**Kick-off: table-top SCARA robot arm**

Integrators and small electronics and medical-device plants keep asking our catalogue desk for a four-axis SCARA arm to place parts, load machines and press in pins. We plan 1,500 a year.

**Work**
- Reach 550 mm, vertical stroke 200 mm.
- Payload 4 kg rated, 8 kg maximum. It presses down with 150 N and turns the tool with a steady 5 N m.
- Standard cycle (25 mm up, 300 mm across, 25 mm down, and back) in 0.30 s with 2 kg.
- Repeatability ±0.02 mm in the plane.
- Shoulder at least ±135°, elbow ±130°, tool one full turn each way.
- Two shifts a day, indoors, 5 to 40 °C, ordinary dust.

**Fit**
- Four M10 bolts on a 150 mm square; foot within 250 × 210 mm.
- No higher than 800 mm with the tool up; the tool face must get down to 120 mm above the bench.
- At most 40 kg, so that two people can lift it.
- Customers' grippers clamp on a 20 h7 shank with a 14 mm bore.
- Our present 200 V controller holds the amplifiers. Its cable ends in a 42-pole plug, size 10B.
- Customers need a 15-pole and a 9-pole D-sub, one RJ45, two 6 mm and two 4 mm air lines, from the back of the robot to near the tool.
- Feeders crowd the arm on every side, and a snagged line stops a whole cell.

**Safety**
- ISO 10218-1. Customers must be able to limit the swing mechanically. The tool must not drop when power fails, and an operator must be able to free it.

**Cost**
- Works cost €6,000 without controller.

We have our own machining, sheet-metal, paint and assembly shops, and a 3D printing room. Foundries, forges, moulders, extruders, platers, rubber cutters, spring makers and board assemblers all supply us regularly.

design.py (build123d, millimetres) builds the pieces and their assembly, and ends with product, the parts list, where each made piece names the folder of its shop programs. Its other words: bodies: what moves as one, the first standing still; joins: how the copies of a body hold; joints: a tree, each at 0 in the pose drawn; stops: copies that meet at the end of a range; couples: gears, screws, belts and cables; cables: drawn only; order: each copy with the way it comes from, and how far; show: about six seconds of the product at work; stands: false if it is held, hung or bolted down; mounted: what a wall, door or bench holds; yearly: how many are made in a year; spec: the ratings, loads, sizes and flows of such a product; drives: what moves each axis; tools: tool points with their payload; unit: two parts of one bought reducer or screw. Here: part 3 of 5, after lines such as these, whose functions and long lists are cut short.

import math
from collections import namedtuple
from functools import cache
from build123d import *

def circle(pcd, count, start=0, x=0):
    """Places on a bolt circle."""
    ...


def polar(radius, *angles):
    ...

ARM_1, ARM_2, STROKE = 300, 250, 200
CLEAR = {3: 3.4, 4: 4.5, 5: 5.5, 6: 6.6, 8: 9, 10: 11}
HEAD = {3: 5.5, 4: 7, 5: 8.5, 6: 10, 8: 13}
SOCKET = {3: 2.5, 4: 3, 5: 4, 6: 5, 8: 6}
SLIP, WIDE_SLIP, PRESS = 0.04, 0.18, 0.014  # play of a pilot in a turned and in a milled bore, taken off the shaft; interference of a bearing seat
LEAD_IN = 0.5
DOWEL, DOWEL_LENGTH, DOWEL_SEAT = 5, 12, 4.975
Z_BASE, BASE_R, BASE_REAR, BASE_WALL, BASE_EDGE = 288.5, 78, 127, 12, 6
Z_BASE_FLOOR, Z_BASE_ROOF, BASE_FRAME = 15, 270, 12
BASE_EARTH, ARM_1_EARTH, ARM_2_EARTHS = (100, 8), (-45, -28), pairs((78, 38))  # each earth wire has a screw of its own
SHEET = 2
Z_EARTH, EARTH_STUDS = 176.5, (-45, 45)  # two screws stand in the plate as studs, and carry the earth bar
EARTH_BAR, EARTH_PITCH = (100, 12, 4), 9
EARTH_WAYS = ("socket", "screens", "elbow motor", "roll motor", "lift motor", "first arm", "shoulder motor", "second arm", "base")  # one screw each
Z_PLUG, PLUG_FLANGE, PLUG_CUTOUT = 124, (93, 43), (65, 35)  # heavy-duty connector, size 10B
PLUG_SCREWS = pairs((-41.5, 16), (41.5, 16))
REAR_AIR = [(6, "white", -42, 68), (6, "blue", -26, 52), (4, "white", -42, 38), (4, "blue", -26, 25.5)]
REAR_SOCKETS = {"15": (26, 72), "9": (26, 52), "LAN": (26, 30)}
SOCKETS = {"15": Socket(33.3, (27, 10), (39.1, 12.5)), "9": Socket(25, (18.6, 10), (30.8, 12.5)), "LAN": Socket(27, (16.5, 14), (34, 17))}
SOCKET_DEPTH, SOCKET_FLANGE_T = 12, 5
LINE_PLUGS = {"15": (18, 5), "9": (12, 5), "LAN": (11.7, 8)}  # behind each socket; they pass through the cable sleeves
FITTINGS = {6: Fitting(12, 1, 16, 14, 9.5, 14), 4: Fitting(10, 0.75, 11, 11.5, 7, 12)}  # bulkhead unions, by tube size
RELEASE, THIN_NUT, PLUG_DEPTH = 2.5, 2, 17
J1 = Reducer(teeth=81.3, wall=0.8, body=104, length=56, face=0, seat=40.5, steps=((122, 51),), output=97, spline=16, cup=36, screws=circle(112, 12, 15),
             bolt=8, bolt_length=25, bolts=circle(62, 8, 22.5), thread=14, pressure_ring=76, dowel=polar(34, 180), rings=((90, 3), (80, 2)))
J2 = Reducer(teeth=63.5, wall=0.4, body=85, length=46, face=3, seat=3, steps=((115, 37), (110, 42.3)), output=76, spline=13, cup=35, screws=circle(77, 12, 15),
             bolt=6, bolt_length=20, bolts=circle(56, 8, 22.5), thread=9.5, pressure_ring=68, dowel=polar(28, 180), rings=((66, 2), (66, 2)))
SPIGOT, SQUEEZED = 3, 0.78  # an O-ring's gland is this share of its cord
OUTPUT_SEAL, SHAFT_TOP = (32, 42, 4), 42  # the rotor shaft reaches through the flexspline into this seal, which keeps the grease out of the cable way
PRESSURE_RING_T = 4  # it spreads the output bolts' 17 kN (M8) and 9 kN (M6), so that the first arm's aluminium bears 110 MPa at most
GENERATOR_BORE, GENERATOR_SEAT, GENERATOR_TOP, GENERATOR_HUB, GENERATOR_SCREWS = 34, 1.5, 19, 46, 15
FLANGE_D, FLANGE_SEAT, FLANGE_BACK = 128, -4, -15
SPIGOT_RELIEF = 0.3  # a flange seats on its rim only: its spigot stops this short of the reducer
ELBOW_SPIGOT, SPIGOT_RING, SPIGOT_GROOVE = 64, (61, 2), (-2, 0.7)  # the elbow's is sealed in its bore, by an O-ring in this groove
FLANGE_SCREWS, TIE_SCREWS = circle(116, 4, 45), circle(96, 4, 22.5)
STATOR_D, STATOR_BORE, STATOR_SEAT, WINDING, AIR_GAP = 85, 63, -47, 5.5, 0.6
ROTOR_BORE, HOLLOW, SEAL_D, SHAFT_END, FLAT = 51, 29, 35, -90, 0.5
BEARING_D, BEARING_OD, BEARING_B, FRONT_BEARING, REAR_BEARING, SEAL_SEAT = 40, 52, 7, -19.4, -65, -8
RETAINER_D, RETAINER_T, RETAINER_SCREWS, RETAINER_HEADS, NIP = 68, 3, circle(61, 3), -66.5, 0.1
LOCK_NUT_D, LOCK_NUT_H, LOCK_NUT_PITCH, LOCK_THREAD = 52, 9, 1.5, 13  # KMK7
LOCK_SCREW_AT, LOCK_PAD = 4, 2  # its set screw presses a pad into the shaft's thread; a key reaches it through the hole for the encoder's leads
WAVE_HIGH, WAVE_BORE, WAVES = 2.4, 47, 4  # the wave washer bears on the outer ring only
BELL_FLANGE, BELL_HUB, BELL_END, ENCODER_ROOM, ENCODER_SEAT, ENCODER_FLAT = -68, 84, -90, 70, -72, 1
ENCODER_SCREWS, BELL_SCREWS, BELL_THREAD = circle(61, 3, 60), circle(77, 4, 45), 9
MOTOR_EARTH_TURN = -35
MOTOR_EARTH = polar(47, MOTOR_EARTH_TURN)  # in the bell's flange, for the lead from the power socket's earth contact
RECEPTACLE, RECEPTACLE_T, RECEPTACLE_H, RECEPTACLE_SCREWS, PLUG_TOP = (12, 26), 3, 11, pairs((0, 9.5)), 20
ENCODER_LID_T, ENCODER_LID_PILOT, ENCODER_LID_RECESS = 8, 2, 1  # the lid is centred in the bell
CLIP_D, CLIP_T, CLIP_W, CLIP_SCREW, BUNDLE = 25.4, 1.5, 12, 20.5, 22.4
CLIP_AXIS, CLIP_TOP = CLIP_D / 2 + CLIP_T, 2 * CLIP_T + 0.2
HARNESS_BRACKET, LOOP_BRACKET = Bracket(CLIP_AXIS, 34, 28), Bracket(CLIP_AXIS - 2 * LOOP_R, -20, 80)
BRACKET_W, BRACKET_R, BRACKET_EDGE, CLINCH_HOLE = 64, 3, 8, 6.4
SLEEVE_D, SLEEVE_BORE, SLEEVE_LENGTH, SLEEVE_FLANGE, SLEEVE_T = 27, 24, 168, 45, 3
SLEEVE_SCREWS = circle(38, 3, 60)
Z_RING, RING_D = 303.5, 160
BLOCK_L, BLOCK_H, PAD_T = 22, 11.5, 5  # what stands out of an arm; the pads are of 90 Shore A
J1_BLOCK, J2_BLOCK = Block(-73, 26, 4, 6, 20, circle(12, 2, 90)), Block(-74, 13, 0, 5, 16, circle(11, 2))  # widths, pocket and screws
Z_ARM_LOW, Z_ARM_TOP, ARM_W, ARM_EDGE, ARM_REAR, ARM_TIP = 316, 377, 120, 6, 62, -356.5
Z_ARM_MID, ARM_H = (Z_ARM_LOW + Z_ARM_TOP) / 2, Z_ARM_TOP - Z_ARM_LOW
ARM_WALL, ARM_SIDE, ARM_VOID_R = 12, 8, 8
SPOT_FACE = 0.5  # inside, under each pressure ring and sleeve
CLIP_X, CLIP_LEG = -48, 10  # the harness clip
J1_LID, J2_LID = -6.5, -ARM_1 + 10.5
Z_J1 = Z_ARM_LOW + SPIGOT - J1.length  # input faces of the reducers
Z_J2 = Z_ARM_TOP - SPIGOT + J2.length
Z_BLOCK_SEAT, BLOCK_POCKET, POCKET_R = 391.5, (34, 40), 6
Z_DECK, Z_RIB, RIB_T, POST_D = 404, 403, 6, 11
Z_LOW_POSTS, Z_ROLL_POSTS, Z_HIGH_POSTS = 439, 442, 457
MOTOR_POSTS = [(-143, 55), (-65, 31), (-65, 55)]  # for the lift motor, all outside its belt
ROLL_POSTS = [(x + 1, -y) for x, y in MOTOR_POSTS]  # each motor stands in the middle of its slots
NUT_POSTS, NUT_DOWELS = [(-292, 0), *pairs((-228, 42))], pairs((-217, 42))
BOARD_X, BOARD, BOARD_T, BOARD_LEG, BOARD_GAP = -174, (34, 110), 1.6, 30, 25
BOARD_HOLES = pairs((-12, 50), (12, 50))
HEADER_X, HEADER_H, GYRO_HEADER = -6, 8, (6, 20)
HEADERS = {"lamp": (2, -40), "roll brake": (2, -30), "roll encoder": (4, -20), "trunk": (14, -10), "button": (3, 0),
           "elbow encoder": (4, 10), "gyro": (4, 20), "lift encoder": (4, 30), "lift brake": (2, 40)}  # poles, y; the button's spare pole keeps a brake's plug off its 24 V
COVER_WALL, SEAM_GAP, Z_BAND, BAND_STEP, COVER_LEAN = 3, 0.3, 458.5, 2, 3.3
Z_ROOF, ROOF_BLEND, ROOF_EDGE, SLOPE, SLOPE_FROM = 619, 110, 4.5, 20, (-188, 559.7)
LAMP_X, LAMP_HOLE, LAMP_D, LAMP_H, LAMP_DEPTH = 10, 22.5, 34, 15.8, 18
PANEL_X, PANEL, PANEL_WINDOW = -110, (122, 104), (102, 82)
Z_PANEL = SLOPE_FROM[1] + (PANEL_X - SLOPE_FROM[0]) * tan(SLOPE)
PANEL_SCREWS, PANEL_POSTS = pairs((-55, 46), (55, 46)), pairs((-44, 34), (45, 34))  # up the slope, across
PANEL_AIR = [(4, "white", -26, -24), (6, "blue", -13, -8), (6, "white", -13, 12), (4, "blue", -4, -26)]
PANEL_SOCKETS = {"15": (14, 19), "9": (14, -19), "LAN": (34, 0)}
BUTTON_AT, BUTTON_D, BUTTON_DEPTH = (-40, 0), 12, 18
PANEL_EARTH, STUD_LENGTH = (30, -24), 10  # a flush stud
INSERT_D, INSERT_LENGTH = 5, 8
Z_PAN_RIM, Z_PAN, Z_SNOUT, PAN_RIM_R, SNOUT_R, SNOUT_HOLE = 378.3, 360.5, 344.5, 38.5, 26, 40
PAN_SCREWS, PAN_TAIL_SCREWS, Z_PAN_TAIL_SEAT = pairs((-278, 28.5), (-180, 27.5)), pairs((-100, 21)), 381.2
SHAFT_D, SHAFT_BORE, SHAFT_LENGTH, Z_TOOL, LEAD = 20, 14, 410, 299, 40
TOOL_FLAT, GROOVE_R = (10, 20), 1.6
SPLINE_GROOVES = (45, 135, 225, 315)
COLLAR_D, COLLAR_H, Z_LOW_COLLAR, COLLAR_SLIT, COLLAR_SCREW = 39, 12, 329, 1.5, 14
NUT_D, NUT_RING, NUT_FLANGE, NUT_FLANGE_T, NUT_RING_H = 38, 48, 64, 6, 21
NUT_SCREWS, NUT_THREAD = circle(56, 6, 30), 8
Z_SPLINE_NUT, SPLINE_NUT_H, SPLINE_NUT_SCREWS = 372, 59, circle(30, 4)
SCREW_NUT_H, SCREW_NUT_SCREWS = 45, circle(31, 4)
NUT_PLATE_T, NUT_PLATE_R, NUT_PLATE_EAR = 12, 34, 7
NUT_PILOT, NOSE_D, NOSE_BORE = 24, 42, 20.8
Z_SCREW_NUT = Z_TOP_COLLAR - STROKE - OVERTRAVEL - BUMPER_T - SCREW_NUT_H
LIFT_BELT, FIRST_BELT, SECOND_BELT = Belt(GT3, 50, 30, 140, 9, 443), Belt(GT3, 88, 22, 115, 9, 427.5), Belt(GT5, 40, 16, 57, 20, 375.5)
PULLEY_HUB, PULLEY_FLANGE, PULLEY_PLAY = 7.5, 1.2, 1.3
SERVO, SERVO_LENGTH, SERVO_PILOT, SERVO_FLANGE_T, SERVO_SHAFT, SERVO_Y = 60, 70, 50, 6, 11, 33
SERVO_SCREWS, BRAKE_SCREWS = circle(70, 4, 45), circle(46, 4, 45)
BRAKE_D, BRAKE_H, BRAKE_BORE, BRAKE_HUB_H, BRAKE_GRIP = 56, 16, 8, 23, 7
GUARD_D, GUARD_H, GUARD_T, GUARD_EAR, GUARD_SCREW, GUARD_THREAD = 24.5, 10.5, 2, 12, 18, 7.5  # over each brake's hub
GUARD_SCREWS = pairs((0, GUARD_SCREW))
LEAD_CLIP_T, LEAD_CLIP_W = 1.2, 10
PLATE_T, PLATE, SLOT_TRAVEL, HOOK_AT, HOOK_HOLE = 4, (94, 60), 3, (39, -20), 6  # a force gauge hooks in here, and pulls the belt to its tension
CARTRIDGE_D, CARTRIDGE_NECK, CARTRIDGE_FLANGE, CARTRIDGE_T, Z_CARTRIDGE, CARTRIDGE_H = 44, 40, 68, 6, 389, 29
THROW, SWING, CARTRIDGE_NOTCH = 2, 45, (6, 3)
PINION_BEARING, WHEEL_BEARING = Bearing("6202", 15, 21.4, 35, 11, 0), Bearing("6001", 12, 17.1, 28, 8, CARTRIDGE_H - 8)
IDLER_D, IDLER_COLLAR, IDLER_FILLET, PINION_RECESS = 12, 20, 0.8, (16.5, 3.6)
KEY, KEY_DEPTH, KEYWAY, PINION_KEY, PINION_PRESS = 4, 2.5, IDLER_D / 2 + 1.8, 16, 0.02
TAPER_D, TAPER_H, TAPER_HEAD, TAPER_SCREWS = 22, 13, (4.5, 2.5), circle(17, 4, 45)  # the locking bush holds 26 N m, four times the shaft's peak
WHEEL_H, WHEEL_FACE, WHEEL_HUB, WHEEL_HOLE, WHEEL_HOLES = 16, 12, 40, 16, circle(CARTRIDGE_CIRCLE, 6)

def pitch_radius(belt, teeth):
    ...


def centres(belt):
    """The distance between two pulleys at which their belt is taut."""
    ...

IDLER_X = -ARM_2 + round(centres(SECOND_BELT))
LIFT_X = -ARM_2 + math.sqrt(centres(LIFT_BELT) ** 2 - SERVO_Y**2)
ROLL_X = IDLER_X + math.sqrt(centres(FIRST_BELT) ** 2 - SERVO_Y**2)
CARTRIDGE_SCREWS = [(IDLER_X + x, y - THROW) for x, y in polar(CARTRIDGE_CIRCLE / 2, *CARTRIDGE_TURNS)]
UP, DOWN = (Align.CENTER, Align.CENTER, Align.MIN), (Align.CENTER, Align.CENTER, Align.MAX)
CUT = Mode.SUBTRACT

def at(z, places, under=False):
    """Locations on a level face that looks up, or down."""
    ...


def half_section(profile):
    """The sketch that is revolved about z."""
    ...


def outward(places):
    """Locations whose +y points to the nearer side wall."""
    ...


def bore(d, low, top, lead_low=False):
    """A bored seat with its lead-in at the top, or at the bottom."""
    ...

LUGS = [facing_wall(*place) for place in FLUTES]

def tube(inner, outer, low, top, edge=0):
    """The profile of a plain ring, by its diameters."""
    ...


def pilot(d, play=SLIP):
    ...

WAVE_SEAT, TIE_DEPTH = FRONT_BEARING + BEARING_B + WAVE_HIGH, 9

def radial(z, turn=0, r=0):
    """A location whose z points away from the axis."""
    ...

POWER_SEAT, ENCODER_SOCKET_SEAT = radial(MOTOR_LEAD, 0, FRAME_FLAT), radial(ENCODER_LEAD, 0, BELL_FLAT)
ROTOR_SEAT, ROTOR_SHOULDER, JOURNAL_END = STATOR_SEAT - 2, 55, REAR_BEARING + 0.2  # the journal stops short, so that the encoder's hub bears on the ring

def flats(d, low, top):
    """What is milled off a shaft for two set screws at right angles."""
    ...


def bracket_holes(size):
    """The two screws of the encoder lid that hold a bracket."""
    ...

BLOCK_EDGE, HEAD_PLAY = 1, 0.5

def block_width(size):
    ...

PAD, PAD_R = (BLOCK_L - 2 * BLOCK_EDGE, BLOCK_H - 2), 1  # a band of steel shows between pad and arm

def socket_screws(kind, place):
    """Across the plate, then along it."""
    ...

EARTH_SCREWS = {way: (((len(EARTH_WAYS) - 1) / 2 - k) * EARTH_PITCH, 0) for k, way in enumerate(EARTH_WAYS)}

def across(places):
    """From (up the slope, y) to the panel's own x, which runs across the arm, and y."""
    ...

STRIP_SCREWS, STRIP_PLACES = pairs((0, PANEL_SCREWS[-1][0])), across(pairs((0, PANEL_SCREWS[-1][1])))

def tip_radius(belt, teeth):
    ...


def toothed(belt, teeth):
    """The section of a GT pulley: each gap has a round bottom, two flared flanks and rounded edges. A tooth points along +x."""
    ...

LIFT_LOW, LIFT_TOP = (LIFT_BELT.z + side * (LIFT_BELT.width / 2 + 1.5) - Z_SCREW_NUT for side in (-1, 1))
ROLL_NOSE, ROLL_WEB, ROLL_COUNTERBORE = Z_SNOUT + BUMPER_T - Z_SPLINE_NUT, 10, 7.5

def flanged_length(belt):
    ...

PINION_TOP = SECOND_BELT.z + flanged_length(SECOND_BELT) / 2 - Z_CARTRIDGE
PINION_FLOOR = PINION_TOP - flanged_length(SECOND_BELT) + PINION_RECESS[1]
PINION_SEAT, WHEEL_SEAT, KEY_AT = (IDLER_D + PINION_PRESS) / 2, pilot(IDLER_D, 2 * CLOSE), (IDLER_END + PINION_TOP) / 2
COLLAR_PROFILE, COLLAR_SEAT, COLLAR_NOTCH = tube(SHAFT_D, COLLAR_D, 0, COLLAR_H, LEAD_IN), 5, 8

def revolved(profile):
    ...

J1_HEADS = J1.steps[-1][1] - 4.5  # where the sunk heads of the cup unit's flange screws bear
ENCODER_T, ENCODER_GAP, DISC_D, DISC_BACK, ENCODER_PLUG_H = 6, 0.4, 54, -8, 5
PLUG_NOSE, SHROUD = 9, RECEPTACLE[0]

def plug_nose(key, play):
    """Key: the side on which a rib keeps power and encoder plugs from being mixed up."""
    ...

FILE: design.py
def make_motor_plug(key):
    with BuildPart() as plug:
        add(plug_nose(key, 0))
        with Locations((0, 0, PLUG_TOP)):
            Box(PLUG_NOSE + 2, PLUG_NOSE + 2, PLUG_TOP - RECEPTACLE_H, align=DOWN)
        with BuildSketch(Plane.XZ):  # the latch
            x = SHROUD / 2 + 0.9
            Polygon((0, PLUG_TOP - 2), (x, PLUG_TOP - 2), (x, 6.95), (x - 0.8, 6.95), (x, 4.5), (x + 0.9, 4.5), (x + 0.9, PLUG_TOP), (0, PLUG_TOP), align=None)
        extrude(amount=2, both=True)
    return plug.part


def make_harness_wrap():
    return revolved(tube(BUNDLE, CLIP_D, -CLIP_W / 2, CLIP_W / 2))


def p_clip(d, thick, wide, screw, hole):
    """Its lower leg lies on z = 0; the cable runs along y over x = 0, and the screw stands on +x."""
    r, bend, end = (d + thick) / 2, 1 + thick / 2, screw + wide / 2
    middle, upper = d / 2 + thick, 1.5 * thick + 0.2
    fall = math.degrees(math.asin((middle - upper - bend) / (r + bend)))
    x = (r + bend) * math.cos(math.radians(fall))
    with BuildPart() as clip:
        with BuildLine(Plane.XZ) as path:
            Line((end, thick / 2), (0, thick / 2))
            CenterArc((0, middle), r, -90, -270 - fall)
            CenterArc((x, upper + bend), bend, 180 - fall, 90 + fall)
            Line((x, upper), (end, upper))
        with BuildSketch(Plane(origin=(end, 0, thick / 2), x_dir=(0, 1, 0), z_dir=(-1, 0, 0))):
            Rectangle(wide, thick)
        sweep(path=path.line)
        with Locations((screw, 0)):
            Cylinder(hole / 2, 10, mode=CUT)
        fillet(clip.edges().filter_by(Axis.Z).group_by(Axis.X)[-1], 0.4 * wide)
    return clip.part


def make_harness_clip():
    return p_clip(CLIP_D, CLIP_T, CLIP_W, CLIP_SCREW, 5.3)


def lead_clip_screw(d):
    return d / 2 + 8


def make_lead_clip(d):
    return p_clip(d, LEAD_CLIP_T, LEAD_CLIP_W, lead_clip_screw(d), 4.4)


# ---- Bought: ball screw spline
def spline_rows(r, length):
    with BuildPart() as rows:
        with Locations(*polar(SHAFT_D / 2 + 0.6, *SPLINE_GROOVES)):
            Cylinder(r, length, align=UP)
    return rows.part

def make_shaft():
    r, plain = SHAFT_D / 2, SHAFT_LENGTH - 9 * LEAD
    with BuildPart() as turn:
        with BuildLine() as path:
            Helix(LEAD, LEAD / 2, r + 0.4)
        with BuildSketch(Plane(path.line @ 0, z_dir=path.line % 0)):
            Circle(GROOVE_R)
        sweep(path=path.line, is_frenet=True)
    with BuildPart() as shaft:
        revolve(half_section(tube(SHAFT_BORE, SHAFT_D, 0, SHAFT_LENGTH, LEAD_IN)), Axis.Z)
        for k in range(17):  # two right-hand starts
            with Locations(*[Location((0, 0, plain + k * LEAD / 2 + 6), (0, 0, start)) for start in (10, 190)]):
                add(turn.part, mode=CUT)
        add(spline_rows(GROOVE_R, SHAFT_LENGTH), mode=CUT)
        with Locations((1 - r, 0, TOOL_FLAT[0])):
            Box(2, SHAFT_D, TOOL_FLAT[1] - TOOL_FLAT[0], align=(Align.MAX, Align.CENTER, Align.MIN), mode=CUT)
    return shaft.part


def make_nut_ring():
    """The flanged outer ring of either nut's support bearing; its flange seats on z = 0."""
    with BuildPart() as ring:
        low = NUT_FLANGE_T - NUT_RING_H
        revolve(half_section([(NUT_D / 2 + 0.05, low), (pilot(NUT_RING), low, LEAD_IN), (pilot(NUT_RING), 0), (NUT_FLANGE / 2, 0), (NUT_FLANGE / 2, NUT_FLANGE_T, LEAD_IN), (NUT_D / 2 + 0.05, NUT_FLANGE_T)]), Axis.Z)
        with Locations(*NUT_SCREWS):
            Cylinder(CLEAR[4] / 2, NUT_FLANGE_T, align=UP, mode=CUT)
        with Locations((0, 0, -NUT_FLANGE_T - 4), (0, 0, 1)):  # two rows of balls
            Torus(NUT_D / 2, 2.05, mode=CUT)
    return ring.part


def nut_body(high, flange_at, screws):
    with BuildPart() as nut:
        revolve(half_section(tube(SHAFT_D + 0.06, NUT_D - SLIP, 0, high, LEAD_IN)), Axis.Z)
        with Locations((0, 0, flange_at - NUT_FLANGE_T - 4), (0, 0, flange_at + 1)):
            Torus(NUT_D / 2, 2)
        with Locations(*screws):
            Cylinder(2, NUT_THREAD, align=UP, mode=CUT)
    return nut.part


Z_NUT_PLATE_TOP = Z_HIGH_POSTS + NUT_PLATE_T


def make_screw_nut():
    with BuildPart() as nut:
        add(nut_body(SCREW_NUT_H, Z_NUT_PLATE_TOP - Z_SCREW_NUT, SCREW_NUT_SCREWS))
        revolve(half_section(tube(SHAFT_D + 0.06, NUT_PILOT - SLIP, -3, 1)), Axis.Z)
    return nut.part


def make_spline_nut():
    with BuildPart() as rows:  # the balls that run in the straight grooves
        add(spline_rows(GROOVE_R - 0.03, SPLINE_NUT_H - 10))
    with BuildPart() as nut:
        add(nut_body(SPLINE_NUT_H, Z_DECK - Z_SPLINE_NUT, SPLINE_NUT_SCREWS))
        with Locations((0, 0, 5)):
            add(rows.part)
    return nut.part


# ---- Bought: small servos, brakes, belts and pulleys. A servo's flange lies on z = 0 and its shaft points down
SERVO_SHAFT_LENGTH, SERVO_THREAD, ROTOR_D = 30, 7, 32
POWER_PLUG, ENCODER_PLUG = (SERVO / 2 + 11, 10, 48), (SERVO / 2 + 3.5, 10, 66)  # where their leads go in, from above


def make_servo_case():
    with BuildPart() as case:
        with BuildSketch():
            RectangleRounded(SERVO, SERVO, 5)
        extrude(amount=SERVO_LENGTH)
        with BuildSketch(Plane.XY.offset(SERVO_FLANGE_T)):
            with Locations(*circle(88, 4, 45)):
                RectangleRounded(21, 21, 4)
        extrude(amount=SERVO_LENGTH, mode=CUT)
        Cylinder(SERVO_PILOT / 2, 3, align=DOWN)
        for x, y, z in (POWER_PLUG, ENCODER_PLUG):
            with Locations((x + 3.5, y, z)):
                Box(x + 4 - SERVO / 2, 12, 14, align=(Align.MAX, Align.CENTER, Align.MAX))
        with Locations(*SERVO_SCREWS):
            Cylinder(CLEAR[4] / 2, SERVO_FLANGE_T, align=UP, mode=CUT)
        with Locations(*at(SERVO_LENGTH, BRAKE_SCREWS)):
            Cylinder(2, SERVO_THREAD, align=DOWN, mode=CUT)
        revolve(half_section(servo_rotor_profile(0.05, 0.5)), Axis.Z, mode=CUT)
    return case.part


def servo_rotor_profile(play, gap):
    front, rear, r = SERVO_SHAFT / 2 + play, BRAKE_BORE / 2 + play, ROTOR_D / 2 + gap
    low, top, end = 12 - play, SERVO_LENGTH - 24 + play, SERVO_LENGTH + BRAKE_HUB_H
    return [(0, -SERVO_SHAFT_LENGTH), (front, -SERVO_SHAFT_LENGTH, LEAD_IN), (front, low), (r, low), (r, top), (rear, top), (rear, end, LEAD_IN), (0, end)]


def make_servo_rotor():
    with BuildPart() as rotor:
        revolve(half_section(servo_rotor_profile(-0.01, 0)), Axis.Z)
        add([flats(SERVO_SHAFT, -SERVO_SHAFT_LENGTH, -4), flats(BRAKE_BORE, SERVO_LENGTH + BRAKE_H, SERVO_LENGTH + BRAKE_HUB_H)], mode=CUT)
    return rotor.part


BRAKE_SET, BRAKE_HUB = (BRAKE_H + BRAKE_HUB_H) / 2, 18


def make_brake():
    with BuildPart() as brake:
        r = BRAKE_D / 2
        revolve(half_section([(9.5, 0), (r, 0), (r, 2), (r - 1, 2), (r - 1, 5), (r, 5), (r, BRAKE_H, 1), (9.5, BRAKE_H), (9.5, 5), (19, 5), (19, 2), (9.5, 2)]), Axis.Z)
        with Locations(*at(BRAKE_H, BRAKE_SCREWS)):
            CounterBoreHole(CLEAR[4] / 2, 3.8, BRAKE_H - BRAKE_GRIP)
        with Locations(*at(BRAKE_H, GUARD_SCREWS)):
            Cylinder(2, GUARD_THREAD, align=DOWN, mode=CUT)
    return brake.part


def make_brake_hub():
    with BuildPart() as hub:
        r = BRAKE_HUB / 2
        revolve(half_section([(BRAKE_BORE / 2, 1), (r, 1), (r, 2.1), (18.5, 2.1), (18.5, 4.9), (r, 4.9), (r, BRAKE_HUB_H), (BRAKE_BORE / 2, BRAKE_HUB_H)]), Axis.Z)
        with Locations(radial(BRAKE_SET), radial(BRAKE_SET, 90)):
            Cylinder(1.5, 10, align=UP, mode=CUT)
    return hub.part


def hub_diameter(shaft):
    return shaft + 10


def flanged_pulley(belt):
    """A belt's small pulley without its bore; its upper flange ends at z = 0."""
    with BuildPart() as pulley:
        extrude(toothed(belt, belt.small), -flanged_length(belt))
        with Locations((0, 0, 0), (0, 0, PULLEY_FLANGE - flanged_length(belt))):
            Cylinder(tip_radius(belt, belt.small) + belt.profile.line + belt.profile.back + 0.8, PULLEY_FLANGE, align=DOWN)
    return pulley.part


def make_motor_pulley(belt):
    hub = hub_diameter(SERVO_SHAFT) / 2
    with BuildPart() as pulley:
        add(flanged_pulley(belt))
        Cylinder(hub, PULLEY_HUB, align=UP)
        add(bore(SERVO_SHAFT, -flanged_length(belt), PULLEY_HUB), mode=CUT)
        with Locations(radial(PULLEY_HUB / 2), radial(PULLEY_HUB / 2, 90)):
            Cylinder(2, hub, align=UP, mode=CUT)
    return pulley.part


def make_pinion():
    r, low, recess = IDLER_D / 2, -flanged_length(SECOND_BELT), PINION_RECESS[0] / 2
    with BuildPart() as pinion:
        add(flanged_pulley(SECOND_BELT))
        revolve(half_section([(0, 0), (r + 1, 0), (r, -1), (r, low + PINION_RECESS[1]), (recess, low + PINION_RECESS[1]), (recess, low), (0, low)]), Axis.Z, mode=CUT)
        Box(KEYWAY, KEY, -low, align=(Align.MIN, Align.CENTER, Align.MAX), mode=CUT)
    return pinion.part


def lay(belt, span, heading, turn):
    """How a belt lies: its pulleys' pitch radii, the lean and length of its runs, how far along it the first tooth is, and the small pulley's turn.
    The large pulley is turned by turn; the small one lies span away along heading."""
    r1, r2, pitch = pitch_radius(belt, belt.large), pitch_radius(belt, belt.small), belt.profile.pitch
    lean = math.asin((r1 - r2) / span)
    run, leaves = span * math.cos(lean), math.radians(heading + 90) - lean
    first = (r1 * (leaves - math.radians(turn)) + pitch / 2) % pitch
    meshed = math.degrees(leaves - ((first - run) % pitch + pitch / 2) / r2)
    return r1, r2, lean, run, first, math.remainder(meshed, 360 / belt.small)


def make_belt(belt, span, heading, turn):
    """The large pulley is at the origin and the small one on +x."""
    r1, r2, lean, run, first, _ = lay(belt, span, heading, turn)
    wrap = r2 * (math.pi - 2 * lean)
    length = 2 * run + wrap + r1 * (math.pi + 2 * lean)

    def point(s, out):
        s %= length
        if s < run or run + wrap < s < 2 * run + wrap:
            along, side = (s, 1) if s < run else (2 * run + wrap - s, -1)
            return (r1 + out) * math.sin(lean) + along * math.cos(lean), side * ((r1 + out) * math.cos(lean) - along * math.sin(lean))
        x, r, a = (span, r2, math.pi / 2 - lean - (s - run) / r2) if s <= run + wrap else (0, r1, lean - math.pi / 2 - (s - 2 * run - wrap) / r1)
        return x + (r + out) * math.cos(a), (r + out) * math.sin(a)

    gt = belt.profile
    flank = [(gt.pitch * along, 0.03 - gt.line - gt.pitch * deep) for along, deep in ((0.31, 0), (0.26, 0.19), (0.11, 0.35))]
    tooth = [(-along, out) for along, out in flank] + flank[::-1]
    a, b, c, d = (point(s, gt.back) for s in (0, run, run + wrap, 2 * run + wrap))
    with BuildPart() as loop:
        with BuildSketch():
            with BuildLine():
                Line(a, b)
                ThreePointArc(b, (span + r2 + gt.back, 0), c)
                Line(c, d)
                ThreePointArc(d, (-r1 - gt.back, 0), a)
            make_face()
            Polygon(*[point(first + k * length / belt.teeth + u, out) for k in range(belt.teeth) for u, out in tooth][::-1], align=None, mode=CUT)
        extrude(amount=belt.width / 2, both=True)
    return loop.part


def make_inner_ring(bearing):
    return revolved(tube(bearing.bore, bearing.ring, 0, bearing.width))


def make_outer_ring(bearing):
    return revolved(tube(bearing.ring + 0.6, bearing.outside, 0, bearing.width, 0.3))


def make_locking_bush():
    """Its two cones and four screws are drawn as one."""
    with BuildPart() as bush:
        revolve(half_section(tube(2 * WHEEL_SEAT, TAPER_D, 0, TAPER_H, 0.2)), Axis.Z)
        with Locations(*at(TAPER_H, TAPER_SCREWS)):
            Cylinder(TAPER_HEAD[0] / 2, TAPER_HEAD[1], align=UP)
        with BuildSketch(Plane.XY.offset(TAPER_H + TAPER_HEAD[1])):
            with Locations(*TAPER_SCREWS):
                RegularPolygon(1, 6, major_radius=False)
        extrude(amount=-TAPER_HEAD[1] / 2, mode=CUT)
        Box(TAPER_D, 1, TAPER_H, align=(Align.MIN, Align.CENTER, Align.MIN), mode=CUT)
    return bush.part


def make_key(length):
    with BuildPart() as key:
        with BuildSketch():
            SlotOverall(length, KEY)
        extrude(amount=KEY)
    return key.part


# ---- Bought: connectors, fittings, lamp and button. The plate's face is z = 0
PLUG_BODY, PLUG_HIGH, PLUG_FLANGE_T, LEVER_PIVOT, LEVER_RIB = 73, 27, 4, (22, 13), 33


def make_robot_socket():
    with BuildPart() as socket:
        for size, r, high in ((PLUG_FLANGE, 4, PLUG_FLANGE_T), ((PLUG_BODY, PLUG_FLANGE[1]), 6, PLUG_HIGH), ((PLUG_CUTOUT[0] - 1, PLUG_CUTOUT[1] - 1), 3, -PLUG_DEPTH)):
            with BuildSketch():
                RectangleRounded(*size, r)
            extrude(amount=high)
        with BuildSketch(Plane.XY.offset(PLUG_HIGH)):
            RectangleRounded(PLUG_BODY - 6, PLUG_FLANGE[1] - 6, 3)
            RectangleRounded(PLUG_BODY - 20, PLUG_FLANGE[1] - 14, 2, mode=CUT)
            with GridLocations(7, 4.4, 7, 6):  # the contacts
                Circle(0.8)
        extrude(amount=-12, mode=CUT)
        with Locations(*PLUG_SCREWS):
            Cylinder(CLEAR[4] / 2, PLUG_FLANGE_T, align=UP, mode=CUT)
        with Locations(*[Location((side * LEVER_PIVOT[0], 0, LEVER_PIVOT[1]), (90, 0, 0)) for side in (-1, 1)]):
            Cylinder(3, PLUG_FLANGE[1] + 14)
    return socket.part


def make_socket_levers():
    with BuildPart() as lever:
        with BuildSketch(Plane.XZ) as side:
            Polygon((15, 7), (32, 7), (52, 18), (57, 44), (49, 44), (44, 31), (34, 34), (15, 20), align=None)
            fillet(side.vertices(), 2.5)
            with Locations(LEVER_PIVOT):
                Circle(3, mode=CUT)
        extrude(amount=PLUG_FLANGE[1] / 2 + 6.5, both=True)
        with BuildSketch(Plane.XZ):  # all but the grip is open between the cheeks
            Polygon((10, 0), (47, 0), (47, 19), (51.5, 38), (60, 38), (60, 50), (10, 50), align=None)
        extrude(amount=PLUG_FLANGE[1] / 2 + 0.1, both=True, mode=CUT)
        fillet(lever.edges().filter_by(lambda e: abs(abs(e.center().Y) - PLUG_FLANGE[1] / 2 - 0.1) < 0.01 and abs(e.center().Z - 38) < 0.01), 4)
        with BuildSketch(Plane.XZ):  # the thumb rib
            Polygon((53, 33), (58, 34.5), (58, 38), (53, 38), align=None)
        extrude(amount=LEVER_RIB / 2, both=True)
        mirror(about=Plane.YZ)
    return lever.part


def make_user_socket(kind):
    """Mounted from behind: its flange lies under z = 0. The harness's keyed plug is in at its back."""
    socket = SOCKETS[kind]
    w, h = (size - 0.6 for size in socket.cutout)
    with BuildPart() as body:
        with BuildSketch():
            RectangleRounded(*socket.flange, 1.5)
        extrude(amount=-SOCKET_FLANGE_T)
        with BuildSketch(Plane.XY.offset(SHEET)):
            RectangleRounded(w, h, 2)
        extrude(amount=-SOCKET_DEPTH + 1)
        Box(*LINE_PLUGS[kind], SOCKET_DEPTH, align=DOWN)
        with BuildSketch(Plane.XY.offset(SHEET)) as mouth:
            if kind == "LAN":
                Rectangle(12, 7)
                with Locations((0, 2)):
                    Rectangle(6, 7)
            else:
                Trapezoid(w - 1.5, h - 1.5, 80)
                fillet(mouth.vertices(), 2)
                poles = int(kind)
                with Locations(*[((k - poles // 2) * 1.38, 1.42 if k % 2 else -1.42) for k in range(poles)]):
                    Circle(0.5, mode=CUT)
        extrude(amount=-10 if kind == "LAN" else 3.5, mode=CUT if kind == "LAN" else Mode.ADD)
        with Locations(*socket_screws(kind, (0, 0))):
            Cylinder(1.5, SOCKET_FLANGE_T, align=DOWN, mode=CUT)
    return body.part


def make_air_fitting(size):
    f = FITTINGS[size]
    hole = size / 2 + 0.7
    seam = [(f.head / 2 - deep, f.high - below) for deep, below in ((0, 3), (0.4, 2.6), (0, 2.2))]  # under the collet's cap
    return revolved([(hole, -f.length), (f.thread / 2, -f.length, LEAD_IN), (f.thread / 2, 0), (f.head / 2, 0), *seam, (f.head / 2, f.high, 1), (hole, f.high)])


def make_release_sleeve(size):
    f, hole, rim = FITTINGS[size], size / 2 + 0.7, size / 2 + 2.2
    low, top = -f.length - RELEASE, f.high + RELEASE
    return revolved([(size / 2, low), (rim, low, 0.4), (rim, low + 2), (hole, low + 2), (hole, top - 2), (rim, top - 2), (rim, top, 0.4), (size / 2, top)])


LAMP_THREAD, BARREL, LAMP_NUT, BUTTON_NUT = 22, 12, (25, 3), (14, 2)


def make_lamp():
    with BuildPart() as lamp:
        with BuildSketch(Plane.XZ):
            with BuildLine():
                Polyline((0, LAMP_H), (0, -LAMP_DEPTH), (9, -LAMP_DEPTH), (9, -BARREL), (LAMP_THREAD / 2, -BARREL), (LAMP_THREAD / 2, 0), (LAMP_D / 2, 0), (LAMP_D / 2, 2.5), (LAMP_D / 2 - 2, 4))
                RadiusArc((LAMP_D / 2 - 2, 4), (0, LAMP_H), -15.4)
            make_face()
        revolve(axis=Axis.Z)
    return lamp.part


def make_brake_button():
    r = BUTTON_D / 2
    return revolved([(0, -BUTTON_DEPTH), (r - 1, -BUTTON_DEPTH), (r - 1, -BARREL), (r, -BARREL), (r, 0), (r + 1, 0), (r + 1, 1.5, 0.4), (4.5, 1.5), (4.5, 6, LEAD_IN), (0, 6)])


def make_header(poles):
    """A keyed header of 2 mm pitch with its plug in; the trunk's has two rows."""
    row, wide = (poles, 4.5) if poles < 10 else (poles // 2, 5)
    with BuildPart() as header:
        Box(2 * row + 1.9, wide, HEADER_H - 2, align=UP)
        Box(2 * row + 1.2, wide - 1.1, HEADER_H, align=UP)
        with Locations((0, -wide / 2, 2)):
            Box(2 * row - 2.6, 1, HEADER_H, align=UP, mode=CUT)
    return header.part


LUG_T, LUG_LENGTH = 0.8, 16


def make_earth_lug():
    with BuildPart() as lug:
        with BuildSketch():
            Circle(4)
            Rectangle(4, LUG_LENGTH, align=(Align.CENTER, Align.MAX))
            Circle(2.15, mode=CUT)
        extrude(amount=LUG_T)
        with Locations(Location((0, -LUG_LENGTH, 2.4), (-90, 0, 0))):
            Cylinder(2.2, 8, align=UP)
    return lug.part


# ---- Bought: fasteners
def screw(size, length, head):
    with BuildPart() as part:
        revolve(half_section([(0, -length), (size / 2, -length, min(0.12 * size, 0.6)), (size / 2, 0), *head, (0, head[-1][1])]), Axis.Z)
        with BuildSketch(Plane.XY.offset(head[-1][1])):
            RegularPolygon(SOCKET[size] / 2 * (1 if head[-1][1] == size else 0.8), 6, major_radius=False)
        extrude(amount=-0.55 * head[-1][1], mode=CUT)
    return part.part


@cache
def make_cap_screw(size, length):
    return screw(size, length, [(HEAD[size] / 2, 0), (HEAD[size] / 2, size, 0.09 * size), (HEAD[size] / 4, size)])


@cache
def make_button_screw(size, length):
    r, high = 0.95 * size, 0.55 * size
    return screw(size, length, [(r, 0), (r, 0.15 * high), (0.9 * r, 0.4 * high), (0.68 * r, 0.75 * high), (0.41 * r, high)])


@cache
def make_set_screw(size, length):
    with BuildPart() as part:
        revolve(half_section([(0, -length), (size / 2, -length, 0.12 * size), (size / 2, 0), (0, 0)]), Axis.Z)
        with BuildSketch():
            RegularPolygon(size / 4, 6, major_radius=False)
        extrude(amount=-0.39 * length, mode=CUT)
    return part.part


@cache
def make_nut(size, across_flats, high):
    with BuildPart() as nut:
        r, edge = 0.6 * across_flats, min(0.09 * across_flats, high / 4)
        revolve(half_section([(size / 2, 0), (r, 0, edge), (r, high, edge), (size / 2, high)]), Axis.Z)
        with BuildSketch():
            RegularPolygon(across_flats / 2, 6, major_radius=False)
        extrude(amount=high, mode=Mode.INTERSECT)
    return nut.part


@cache
def make_washer(bore_d, outside, thick):
    return revolved(tube(bore_d, outside, 0, thick))


STANDOFF_FLATS = {3: 5.5, 5: 8}


def stud_length(size):
    return 6 if size == 3 else 8


@cache
def make_standoff(size, length):
    with BuildPart() as standoff:
        with BuildSketch():
            RegularPolygon(STANDOFF_FLATS[size] / 2, 6, major_radius=False)
        extrude(amount=length)
        revolve(half_section([(0, -stud_length(size)), (size / 2, -stud_length(size), 0.3), (size / 2, 0), (0, 0)]), Axis.Z)
        with Locations((0, 0, length)):
            Cylinder(size / 2, min(stud_length(size), length - 1), align=DOWN, mode=CUT)
    return standoff.part


def make_dowel():
    return revolved([(0, 0), (DOWEL / 2, 0, LEAD_IN), (DOWEL / 2, DOWEL_LENGTH, LEAD_IN), (0, DOWEL_LENGTH)])


def make_clinch_nut():
    return revolved([(2.5, -0.9), (CLINCH_HOLE / 2, -0.9), (CLINCH_HOLE / 2, 0), (4.35, 0), (4.35, 2), (2.5, 2)])


def make_earth_stud():
    return revolved([(0, 0), (2, 0), (2, STUD_LENGTH, 0.48), (0, STUD_LENGTH)])


def make_insert():
    return revolved(tube(4, INSERT_D, -INSERT_LENGTH, 0))


# ---- Where every copy sits, on which body, and how it gets there
PLACES, GROUPS = {}, []
BODIES = {name: [] for name in ("base", "first arm", "second arm", "spline nut", "shaft", "screw nut", "intermediate", "shoulder rotor", "elbow rotor", "lift rotor", "roll rotor")}
ABOVE, BELOW = (0, 0, 1), (0, 0, -1)
FLIP = Rot(180, 0, 0)


def direction(place, way):
    return [round(v, 5) for v in (place * Pos(*way)).position - place.position]


def put(body, piece, places, way=ABOVE, travel=150):
    """Gives a piece a copy at each place. Returns the steps that bring them in from way, which is in the piece's own axes."""
    steps = {}
    for place in places if isinstance(places, list) else [places]:
        PLACES.setdefault(piece, []).append(place)
        BODIES[body].append(f"{piece}-{len(PLACES[piece])}")
        steps.setdefault(tuple(direction(place, way)), []).append(BODIES[body][-1])
    return [{"put": names, "from": list(way), "travel": travel} for way, names in steps.items()]


def together(*steps):
    """The parts of one bought unit go in as one."""
    return [{**steps[0], "put": [name for step in steps for name in step["put"]]}]


def group(name, steps, way=ABOVE, travel=300):
    GROUPS.append({"group": name, "steps": steps})
    return [{"put": ["@" + name], "from": list(way), "travel": travel}]


def on(frame, z, places, under=False):
    return [frame * place for place in at(z, places, under)]


def screws(body, size, length, places, washer=False, head="Cap", travel=150):
    washers, lift = (put(body, f"Washer M{size}", places, travel=travel), WASHERS[size][2]) if washer else ([], 0)
    return washers + put(body, f"{head} screw M{size}x{length}", [place * Pos(0, 0, lift) for place in places], travel=travel)


def set_screws(body, size, length, frame, z, shaft):
    """Two at right angles, their tips on the shaft's flats."""
    return put(body, f"Set screw M{size}x{length}", [frame * radial(z, turn, shaft / 2 - FLAT + length) for turn in (0, 90)], travel=60)


def wound(steps):
    return [{"put": step["put"], "in_place": "wound"} for step in steps]


def harness_clip(body, place):
    """The clip squeezes the bundle through a wrap of soft tape."""
    return [*put(body, "Harness clip", place), *wound(put(body, "Harness wrap", place * Location((0, 0, CLIP_AXIS), (90, 0, 0)))),
            *screws(body, 5, 10, on(place, CLIP_TOP, [(CLIP_SCREW, 0)]), head="Button")]


def earth_point(body, lug, way=ABOVE):
    return [*put(body, "Earth lug", lug, way), *put(body, "Tooth washer M4", lug * Pos(0, 0, LUG_T)), *screws(body, 4, 8, [lug * Pos(0, 0, LUG_T + TOOTH_WASHER[2])])]


WASHERS = {4: (4.3, 9, 0.8), 8: (8.4, 16, 1.6)}
LOCK_WASHER, END_WASHER, TOOTH_WASHER, NUT_M4 = (8.1, 12.7, 2), (4.3, 16, 1.2), (4.3, 8, 0.5), (7, 3.2)
ELBOW = Pos(-ARM_1, 0, 0)
SHOULDER_DRIVE, ELBOW_DRIVE = Pos(0, 0, Z_J1), ELBOW * Pos(0, 0, Z_J2) * FLIP
BASE_LUG, ARM_1_LUG = Pos(*BASE_EARTH, Z_BASE_FLOOR), Location((*ARM_1_EARTH, Z_ARM_LOW + ARM_WALL), (0, 0, -90))
PANEL_LUG_2, ARM_2_LUG = (ELBOW * Pos(0, 0, Z_LOW_POSTS) * place for place in outward(ARM_2_EARTHS))
LID_BACK = Pos(0, 0, BELL_END - ENCODER_LID_T) * Rot(0, 180, 0)
BRACKETS = {"Shoulder": ("Loop bracket", LOOP_BRACKET, SHOULDER_DRIVE * LID_BACK * Rot(0, 0, -90)),  # its clip and screw face the rear window
            "Elbow": ("Harness bracket", HARNESS_BRACKET, ELBOW_DRIVE * LID_BACK)}
BASE_CLIP, ELBOW_CLIP = (place * Location((0, size.face, size.clip), (90, 0, 0)) for _, size, place in BRACKETS.values())
FIRST_ARM_CLIP = Location((CLIP_X, 0, Z_ARM_LOW + ARM_WALL + CLIP_LEG), (0, 0, 90))
MOTOR_SOCKETS = {"Power": POWER_SEAT, "Encoder": ENCODER_SOCKET_SEAT}
MOTOR_LUG = at(BELL_FLANGE, MOTOR_EARTH, under=True)[0] * Rot(0, 0, -MOTOR_EARTH_TURN)


def motor_bearing(housing, rotor, place, way):
    return together(*put(housing, "Motor bearing outer ring", place, way), *put(housing, "Motor bearing balls", place), *put(rotor, "Motor bearing inner ring", place))


def o_ring(body, ring, place, way):
    return put(body, "O-ring {}x{}".format(*ring), place, way)


def hollow_motor(joint, housing, frame):
    """The motor of the shoulder or the elbow, with its wave generator, encoder, sockets and the bracket for a harness clip."""
    name, rotor, level = joint.lower(), f"{joint.lower()} rotor", lambda z: frame * Pos(0, 0, z)
    encoder, (bracket, size, foot) = level(ENCODER_SEAT), BRACKETS[joint]
    rotor_steps = [
        *put(rotor, "Rotor shaft", frame),
        *put(rotor, f"{joint} magnet rotor", level(ROTOR_SEAT)),
        *motor_bearing(housing, rotor, level(FRONT_BEARING), ABOVE),
        *put(housing, "Bearing retainer", level(REAR_BEARING + BEARING_B), BELOW),
        *motor_bearing(housing, rotor, level(REAR_BEARING), BELOW),
        *put(housing, "End bell", frame, BELOW),
        *screws(housing, 3, 12, on(frame, RETAINER_HEADS, RETAINER_SCREWS, under=True))]
    stator_steps = [
        *put(housing, "Motor frame", frame),
        *together(*put(housing, f"{joint} stator", level(STATOR_SEAT)), *put(housing, f"{joint} windings", level(STATOR_SEAT)))]
    bracket_steps = [*put(housing, bracket, foot), *put(housing, "Clinch nut M5", foot * Location((CLIP_SCREW, size.face + SHEET, size.clip), (-90, 0, 0)))]
    sockets = [step for kind, seat in MOTOR_SOCKETS.items()
               for step in put(housing, f"{kind} socket", frame * seat, travel=60) + screws(housing, 3, 8, on(frame * seat, RECEPTACLE_T, RECEPTACLE_SCREWS), travel=60)]
    nut, away = encoder * Pos(0, 0, DISC_BACK - LOCK_NUT_H), direction(frame, BELOW)
    nut_steps = [*put(rotor, "Lock nut KMK7", nut), *put(rotor, "Set screw M5x6", nut * radial(LOCK_SCREW_AT, 0, SEAL_D / 2 + LOCK_PAD + 6), travel=60)]
    lid_steps = [*put(housing, "Encoder lid", level(BELL_END)), *put(housing, "Sleeve bush", level(BELL_END - ENCODER_LID_T), BELOW)]
    return group(f"{name} motor", [
        *put(housing, f"{joint} flange", frame),
        *(o_ring(housing, SPIGOT_RING, level(sum(SPIGOT_GROOVE) / 2), ABOVE) if joint == "Elbow" else []),
        *put(housing, "Wave washer", level(WAVE_SEAT - WAVE_HIGH - 0.2), BELOW),
        *group(f"{name} stator", stator_steps, away),
        *group(f"{name} rotor", rotor_steps, away),
        *screws(housing, 4, 60, on(frame, BELL_FLANGE, TIE_SCREWS, under=True)),
        *together(*put(housing, "Encoder head", encoder, BELOW), *put(rotor, "Encoder disc", encoder)),
        *screws(housing, 3, 12, on(encoder, -ENCODER_T, ENCODER_SCREWS, under=True)),
        *group(f"{name} lock nut", nut_steps, away),
        *sockets,
        *earth_point(housing, frame * MOTOR_LUG),
        *group(f"{name} encoder lid", lid_steps, away),
        *screws(housing, 3, 16, on(foot, 0, [p for p in BELL_SCREWS if p not in bracket_holes(size)])),
        *group(f"{name} bracket", bracket_steps, away),
        *screws(housing, 3, 16, on(foot, SHEET, bracket_holes(size))),
        *put(housing, "Shaft seal", level(SEAL_SEAT)),
        *put(rotor, f"{joint} wave generator", frame),
        *set_screws(rotor, 4, 5, frame, GENERATOR_SCREWS, GENERATOR_BORE)], away)


def joint_drive(joint, g, housing, frame):
    """Reducer and motor go into their housing from opposite sides. The cup unit is screwed on by its outer ring, the hat unit by its circular spline."""
    fixed, turning = ("bearing outer ring", []) if g is J1 else ("bearing inner ring", ["bearing outer ring"])
    parts = [(housing, part) for part in (fixed, "circular spline", "crossed rollers")] + [("first arm", part) for part in ("flexspline", "output ring", *turning)]
    unit = together(*[step for body, part in parts for step in put(body, f"{joint} {part}", frame)])
    unit += o_ring(housing, g.rings[0], frame * Pos(0, 0, g.face + SQUEEZED * g.rings[0][1] / 2 - SPIGOT_RELIEF * (g is J1)), BELOW)
    return [
        *group(f"{joint.lower()} reducer", unit, direction(frame, ABOVE)),
        *screws(housing, 4, 16, on(frame, J1_HEADS if g is J1 else FLANGE_SEAT, g.screws, under=g is J2), washer=g is J2),
        *hollow_motor(joint, housing, frame),
        *screws(housing, 5, 20, on(frame, FLANGE_BACK, FLANGE_SCREWS, under=True), travel=200),
        *put("first arm", "Output seal", frame * Pos(0, 0, g.cup + OUTPUT_SEAL[2]) * FLIP, BELOW),
        *o_ring("first arm", g.rings[1], frame * Pos(0, 0, g.length - SQUEEZED * g.rings[1][1] / 2), ABOVE)]


def arm_joint(joint, g, frame):
    """What goes in through a lid's opening, onto the spot face: pressure ring, output bolts and cable sleeve."""
    floor = frame * Pos(0, 0, g.length - SPIGOT + ARM_WALL - SPOT_FACE)
    return [
        *put("first arm", f"{joint} pressure ring", floor),
        *screws("first arm", g.bolt, g.bolt_length, on(floor, PRESSURE_RING_T, g.bolts)),
        *put("first arm", "Cable sleeve", floor, travel=230),
        *screws("first arm", 3, 10, on(floor, SLEEVE_T, SLEEVE_SCREWS))]


def stop_block(body, piece, size, face):
    block = face * Pos(size.x, 0) * FLIP
    pads = [block * Location((0, side * block_width(size) / 2, BLOCK_H - PAD[1] / 2), (-90 * side, 0, 0)) for side in (-1, 1)]
    return [*group(f"{body} stop", put(body, piece, block) + put(body, "Stop pad", pads), BELOW),
            *screws(body, size.screw, size.length, on(block, BLOCK_H - size.screw - HEAD_PLAY, size.screws))]


# The belts, and how far each small pulley is turned to mesh with its belt
IDLER_SPAN = IDLER_X + ARM_2
SECOND_LAY = (SECOND_BELT, IDLER_SPAN, 0, 0)
IDLER_TURN = lay(*SECOND_LAY)[-1]
FIRST_LAY = (FIRST_BELT, centres(FIRST_BELT), math.degrees(math.atan2(-SERVO_Y, ROLL_X - IDLER_X)), 0)
LIFT_LAY = (LIFT_BELT, centres(LIFT_BELT), math.degrees(math.atan2(SERVO_Y, LIFT_X + ARM_2)), 0)
SHAFT, IDLER = ELBOW * Pos(-ARM_2, 0, 0), ELBOW * Pos(IDLER_X, 0, 0)
LIFT_SERVO = ELBOW * Pos(LIFT_X, SERVO_Y, Z_HIGH_POSTS + PLATE_T)
ROLL_SERVO = ELBOW * Location((ROLL_X, -SERVO_Y, Z_ROLL_POSTS + PLATE_T), (0, 0, 180))


def belt(piece, frame, how):
    return wound(put("second arm", piece, frame * Location((0, 0, how[0].z), (0, 0, how[2]))))


def servo_unit(joint, case, plate, how, posts):
    """A small servo with its brake and pulley, on a slotted plate that tensions the belt."""
    rotor, body = f"{joint.lower()} rotor", "second arm"
    shaft = Location(case.position, (0, 0, lay(*how)[-1]))
    pulley, top = how[0].z + flanged_length(how[0]) / 2 - case.position.Z, Pos(0, 0, SERVO_LENGTH)
    steps = [
        *together(*put(body, "Servo case", case), *put(rotor, "Servo rotor", shaft)),
        *put(body, "Motor plate", Pos(case.position) * plate, direction(plate, BELOW)),
        *screws(body, 4, 10, on(case, SERVO_FLANGE_T, SERVO_SCREWS)),
        *together(*put(body, "Brake", case * top), *put(rotor, "Brake hub", shaft * top)),
        *screws(body, 4, 12, on(case * top, BRAKE_GRIP, BRAKE_SCREWS)),
        *set_screws(rotor, 3, 5, shaft * top, BRAKE_SET, BRAKE_BORE),
        *put(rotor, f"{joint} motor pulley", shaft * Pos(0, 0, pulley), BELOW),
        *set_screws(rotor, 4, 5, shaft, pulley + PULLEY_HUB / 2, SERVO_SHAFT)]
    return group(f"{joint.lower()} servo", steps), on(ELBOW, case.position.Z, posts)

def intermediate_unit():
    """No press force crosses a ball: the lower bearing is pressed onto the shaft by its inner ring, then into the cartridge by its outer ring; the upper one by its inner ring."""
    fixed, body = IDLER * Pos(0, 0, Z_CARTRIDGE), "intermediate"
    shaft, wheel = fixed * Rot(0, 0, IDLER_TURN), fixed * Pos(0, 0, CARTRIDGE_H)
    lower, upper = (together(*put("second arm", f"Bearing {b.name} outer ring", fixed * Pos(0, 0, b.z)), *put(body, f"Bearing {b.name} inner ring", fixed * Pos(0, 0, b.z)))
                    for b in (PINION_BEARING, WHEEL_BEARING))
    end = shaft * Pos(0, 0, PINION_FLOOR) * FLIP
    spindle = group("pinion shaft", [
        *put(body, "Intermediate shaft", shaft),
        *put(body, f"Key {KEY}x{PINION_KEY}", shaft * radial(KEY_AT, 0, IDLER_D / 2 - KEY_DEPTH)),
        *put(body, "Intermediate pinion", shaft * Pos(0, 0, PINION_TOP), BELOW),
        *lower], BELOW)
    return group("intermediate shaft", [
        *put("second arm", "Bearing cartridge", fixed * Pos(0, -THROW)), *spindle, *upper,
        *put(body, "End washer", end), *screws(body, 4, 10, [end * Pos(0, 0, END_WASHER[2])], head="Button"),
        *put(body, "Intermediate pulley", wheel), *put(body, "Locking bush", wheel * Pos(0, 0, WHEEL_H - TAPER_H))])


def collar(z, way):
    place = SHAFT * Location((0, 0, z), (0, 0, 90))
    return put("shaft", "Stop collar", place, way) + screws("shaft", 4, 16, [place * Location((COLLAR_SCREW, COLLAR_SEAT, COLLAR_H / 2), (-90, 0, 0))])


def shaft_unit():
    nut, ring = SHAFT * Pos(0, 0, Z_SCREW_NUT), SHAFT * Pos(0, 0, Z_NUT_PLATE_TOP)
    return group("shaft", [
        *together(*put("shaft", "Shaft", SHAFT * Pos(0, 0, Z_TOOL)), *put("screw nut", "Screw nut", nut), *put("second arm", "Screw nut ring", ring)),
        *put("second arm", "Nut plate", SHAFT * Pos(0, 0, Z_HIGH_POSTS), BELOW, 200),
        *screws("second arm", 4, 16, on(ring, NUT_FLANGE_T, NUT_SCREWS), travel=260),
        *put("screw nut", "Lift pulley", nut, BELOW, 200),
        *screws("screw nut", 4, 16, on(nut, LIFT_LOW, SCREW_NUT_SCREWS, under=True), travel=200),
        *put("screw nut", "Shaft bumper", nut * Pos(0, 0, SCREW_NUT_H), travel=260)])


GYRO_BOARD = ELBOW * Pos(BOARD_X, 0, Z_LOW_POSTS + BOARD_LEG)
JUNCTION_BOARD = GYRO_BOARD * Pos(0, 0, BOARD_T + BOARD_GAP)


def boards():
    body = "second arm"
    headers = [step for poles, y in HEADERS.values() for step in put(body, f"Header {poles} pole", on(JUNCTION_BOARD, BOARD_T, [(HEADER_X, y)]))]
    junction = group("junction board", put(body, "Junction board", JUNCTION_BOARD) + headers)
    gyro = group("gyro board", put(body, "Gyro board", GYRO_BOARD) + put(body, "Header 4 pole", on(GYRO_BOARD, BOARD_T, [GYRO_HEADER])))
    return [*put(body, f"Standoff M3x{BOARD_LEG}", on(GYRO_BOARD, -BOARD_LEG, BOARD_HOLES), travel=300), *gyro,
            *put(body, f"Standoff M3x{BOARD_GAP}", on(GYRO_BOARD, BOARD_T, BOARD_HOLES), travel=300), *junction,
            *screws(body, 3, 6, on(JUNCTION_BOARD, BOARD_T, BOARD_HOLES), travel=300)]


def second_arm():
    body, nut, ring = "second arm", SHAFT * Pos(0, 0, Z_SPLINE_NUT), SHAFT * Pos(0, 0, Z_DECK)
    lift, lift_screws = servo_unit("Lift", LIFT_SERVO, Pos(0, 0, -PLATE_T), LIFT_LAY, MOTOR_POSTS)
    roll, roll_screws = servo_unit("Roll", ROLL_SERVO, FLIP, FIRST_LAY, ROLL_POSTS)
    return group(body, [
        *put(body, "Second arm", ELBOW),
        *joint_drive("Elbow", J2, body, ELBOW_DRIVE),
        *stop_block(body, "Elbow stop block", J2_BLOCK, ELBOW * Pos(0, 0, Z_BLOCK_SEAT)),
        *together(*put(body, "Spline nut ring", ring, travel=200), *put("spline nut", "Spline nut", nut)),
        *screws(body, 4, 16, on(ring, NUT_FLANGE_T, NUT_SCREWS), travel=200),
        *intermediate_unit(),
        *belt("Second roll belt", SHAFT, SECOND_LAY),  # it goes over the pinion's flange first; the roll pulley, which has none, then slides up into it
        *put("spline nut", "Roll pulley", nut, BELOW),
        *screws("spline nut", 4, 16, on(nut, -ROLL_WEB, SPLINE_NUT_SCREWS, under=True)),
        *put("spline nut", "Shaft bumper", SHAFT * Pos(0, 0, Z_SNOUT), BELOW),
        *screws(body, 4, 16, on(ELBOW, Z_DECK + CARTRIDGE_T, CARTRIDGE_SCREWS), washer=True, travel=200),
        *roll, *belt("First roll belt", IDLER, FIRST_LAY), *screws(body, 4, 12, roll_screws, washer=True, travel=200),
        *put(body, "Dowel", on(ELBOW, Z_HIGH_POSTS - DOWEL_LENGTH / 2, NUT_DOWELS)),
        *shaft_unit(),
        *screws(body, 5, 20, on(ELBOW, Z_NUT_PLATE_TOP, NUT_POSTS), travel=300),
        *lift, *belt("Lift belt", SHAFT, LIFT_LAY), *screws(body, 4, 12, lift_screws, washer=True, travel=300),
        *boards(),
        *put(body, "Belt cover", ELBOW, BELOW),
        *screws(body, 3, 12, on(ELBOW, Z_PAN_RIM, PAN_SCREWS, under=True), head="Button"),
        *screws(body, 3, 8, on(ELBOW, Z_PAN_TAIL_SEAT, PAN_TAIL_SCREWS, under=True)),
        *collar(Z_LOW_COLLAR, BELOW)])


BRAKE_TOP = Pos(0, 0, SERVO_LENGTH + BRAKE_H)
LEAD_CLIPS = {"lift encoder": (LIFT_SERVO, 1, 3), "elbow encoder": (LIFT_SERVO, -1, 4), "roll motor": (ROLL_SERVO, 1, 5), "trunk": (ROLL_SERVO, -1, 6)}  # servo, side, size


def lead_clip(name):
    case, side, d = LEAD_CLIPS[name]
    return case * BRAKE_TOP * Location((0, side * (GUARD_SCREW + lead_clip_screw(d)), GUARD_T), (0, 0, -90 * side))


def harness_fitting():
    """What follows once the harness is threaded: its three clips, the motors' plugs, the earth wires, and the guards and clips on the brakes."""
    body = "second arm"
    plugs = [step for housing, frame in (("base", SHOULDER_DRIVE), (body, ELBOW_DRIVE)) for kind, seat in MOTOR_SOCKETS.items() for step in put(housing, f"{kind} plug", frame * seat, travel=100)]
    clips = [step for name, (_, _, d) in LEAD_CLIPS.items() for step in put(body, f"Lead clip {d}", lead_clip(name))]
    return [*harness_clip("first arm", FIRST_ARM_CLIP), *harness_clip(body, ELBOW_CLIP), *harness_clip("base", BASE_CLIP), *plugs,
            *earth_point(body, ARM_2_LUG), *earth_point(body, PANEL_LUG_2),
            *put(body, "Hub guard", [case * BRAKE_TOP for case in (LIFT_SERVO, ROLL_SERVO)]), *clips,
            *screws(body, 4, 10, [place for case in (LIFT_SERVO, ROLL_SERVO) for place in on(case * BRAKE_TOP, GUARD_T + 2 * LEAD_CLIP_T + 0.2, GUARD_SCREWS)], head="Button")]


def earth_nut(body, lug):
    return [*put(body, "Earth lug", lug), *put(body, "Tooth washer M4", lug * Pos(0, 0, LUG_T)), *put(body, "Nut M4", lug * Pos(0, 0, LUG_T + TOOTH_WASHER[2]))]


def user_lines(body, plate, sockets, fittings):
    """Sockets and air fittings in a plate; fittings is a list of (tube size, colour, place of the head's seat)."""
    steps = []
    for kind, place in sockets.items():
        steps += put(body, f"Socket {kind}", on(plate, 0, [place]), BELOW) + put(body, "Standoff M3x5", on(plate, SHEET, socket_screws(kind, place)))
    for size, colour, seat in fittings:
        steps += together(*put(body, f"Air fitting {size} {colour}", seat), *put(body, f"Release sleeve {size} {colour}", seat))
        steps += put(body, f"Fitting nut M{FITTINGS[size].thread}", on(seat, -SHEET, [(0, 0)], under=True))
    return steps


REAR = Pos(BASE_REAR, 0, 0) * Plane.YZ.location
REAR_FITTINGS = [(size, colour, REAR * Pos(y, z, SHEET)) for size, colour, y, z in REAR_AIR]
ROBOT_SOCKET, EARTH_POINT = REAR * Pos(0, Z_PLUG, SHEET), REAR * Location((0, Z_EARTH, 0), (0, 180, 0))
BAR_LIFT = TOOTH_WASHER[2] + NUT_M4[1]
BAR_LUGS = dict(zip(EARTH_WAYS, on(EARTH_POINT, BAR_LIFT + EARTH_BAR[2], EARTH_SCREWS.values())))
USER_PANEL = ELBOW * Pos(PANEL_X, 0, Z_PANEL) * Rot(0, -SLOPE, 0) * Rot(0, 0, -90)
USER_SOCKETS = dict(zip(PANEL_SOCKETS, across(PANEL_SOCKETS.values())))
USER_FITTINGS = [(size, colour, USER_PANEL * Pos(-y, u) * FLIP) for size, colour, u, y in PANEL_AIR]
PANEL_LUG = USER_PANEL * Pos(*across([PANEL_EARTH])[0]) * FLIP
LAMP, BUTTON = ELBOW * Pos(LAMP_X, 0, Z_ROOF), USER_PANEL * Pos(*across([BUTTON_AT])[0], SHEET)


def rear_plate():
    studs = [(y, 0) for y in EARTH_STUDS]
    return group("rear plate", [
        *put("base", "Rear plate", REAR),
        *together(*put("base", "Robot socket", ROBOT_SOCKET), *put("base", "Socket levers", ROBOT_SOCKET)),
        *screws("base", 4, 10, on(ROBOT_SOCKET, PLUG_FLANGE_T, PLUG_SCREWS)),
        *put("base", "Nut M4", on(ROBOT_SOCKET, -SHEET, PLUG_SCREWS, under=True)),
        *user_lines("base", REAR, REAR_SOCKETS, REAR_FITTINGS),
        *screws("base", 4, 16, on(REAR, SHEET, [(y, Z_EARTH) for y in EARTH_STUDS]), washer=True, head="Button"),
        *put("base", "Tooth washer M4", on(EARTH_POINT, 0, studs)),
        *put("base", "Nut M4", on(EARTH_POINT, TOOTH_WASHER[2], studs)),
        *put("base", "Earth bar", EARTH_POINT * Pos(0, 0, BAR_LIFT)),
        *put("base", "Nut M4", on(EARTH_POINT, BAR_LIFT + EARTH_BAR[2], studs)),
        *[step for lug in BAR_LUGS.values() for step in earth_point("base", lug)]], (1, 0, 0))


def top_cover():
    body = "second arm"
    panel = group("user panel", [
        *put(body, "User panel", USER_PANEL),
        *put(body, "Earth stud", PANEL_LUG * Pos(0, 0, -SHEET), BELOW), *earth_nut(body, PANEL_LUG),
        *user_lines(body, USER_PANEL, USER_SOCKETS, USER_FITTINGS),
        *put(body, "Brake button", BUTTON),
        *put(body, "Button nut", BUTTON * Pos(0, 0, -SHEET) * FLIP),
        *put(body, "Standoff M5x10", on(USER_PANEL, SHEET, across(PANEL_POSTS))),
        *put(body, "Nut M5", on(USER_PANEL, 0, across(PANEL_POSTS), under=True))], direction(USER_PANEL, ABOVE))
    return group("top cover", [
        *put(body, "Top cover", ELBOW),
        *[step for k, lug in enumerate(LUGS, 1) for step in group(f"lug {k}", put(body, "Insert M4", ELBOW * lug * FLIP) + put(body, "Cover lug", ELBOW * lug), BELOW, 150)],
        *put(body, "Nut strip", on(USER_PANEL, -COVER_WALL, STRIP_PLACES, under=True), travel=200),
        *put(body, "Lamp", LAMP),
        *put(body, "Lamp nut", LAMP * Pos(0, 0, -COVER_WALL) * FLIP, travel=200),
        *panel,
        *screws(body, 4, 10, on(USER_PANEL, SHEET, across(PANEL_SCREWS)), head="Button")])


CAPS = [Pos(x, 0, Z_ARM_MID) * Rot(0, 0, turn) * Plane.YZ.location for x, turn in ((ARM_REAR, 0), (ARM_TIP, 180))]
LIDS = [Pos(J1_LID, 0, Z_ARM_TOP), Pos(J2_LID, 0, Z_ARM_LOW) * FLIP]
RING = Pos(0, 0, Z_RING)
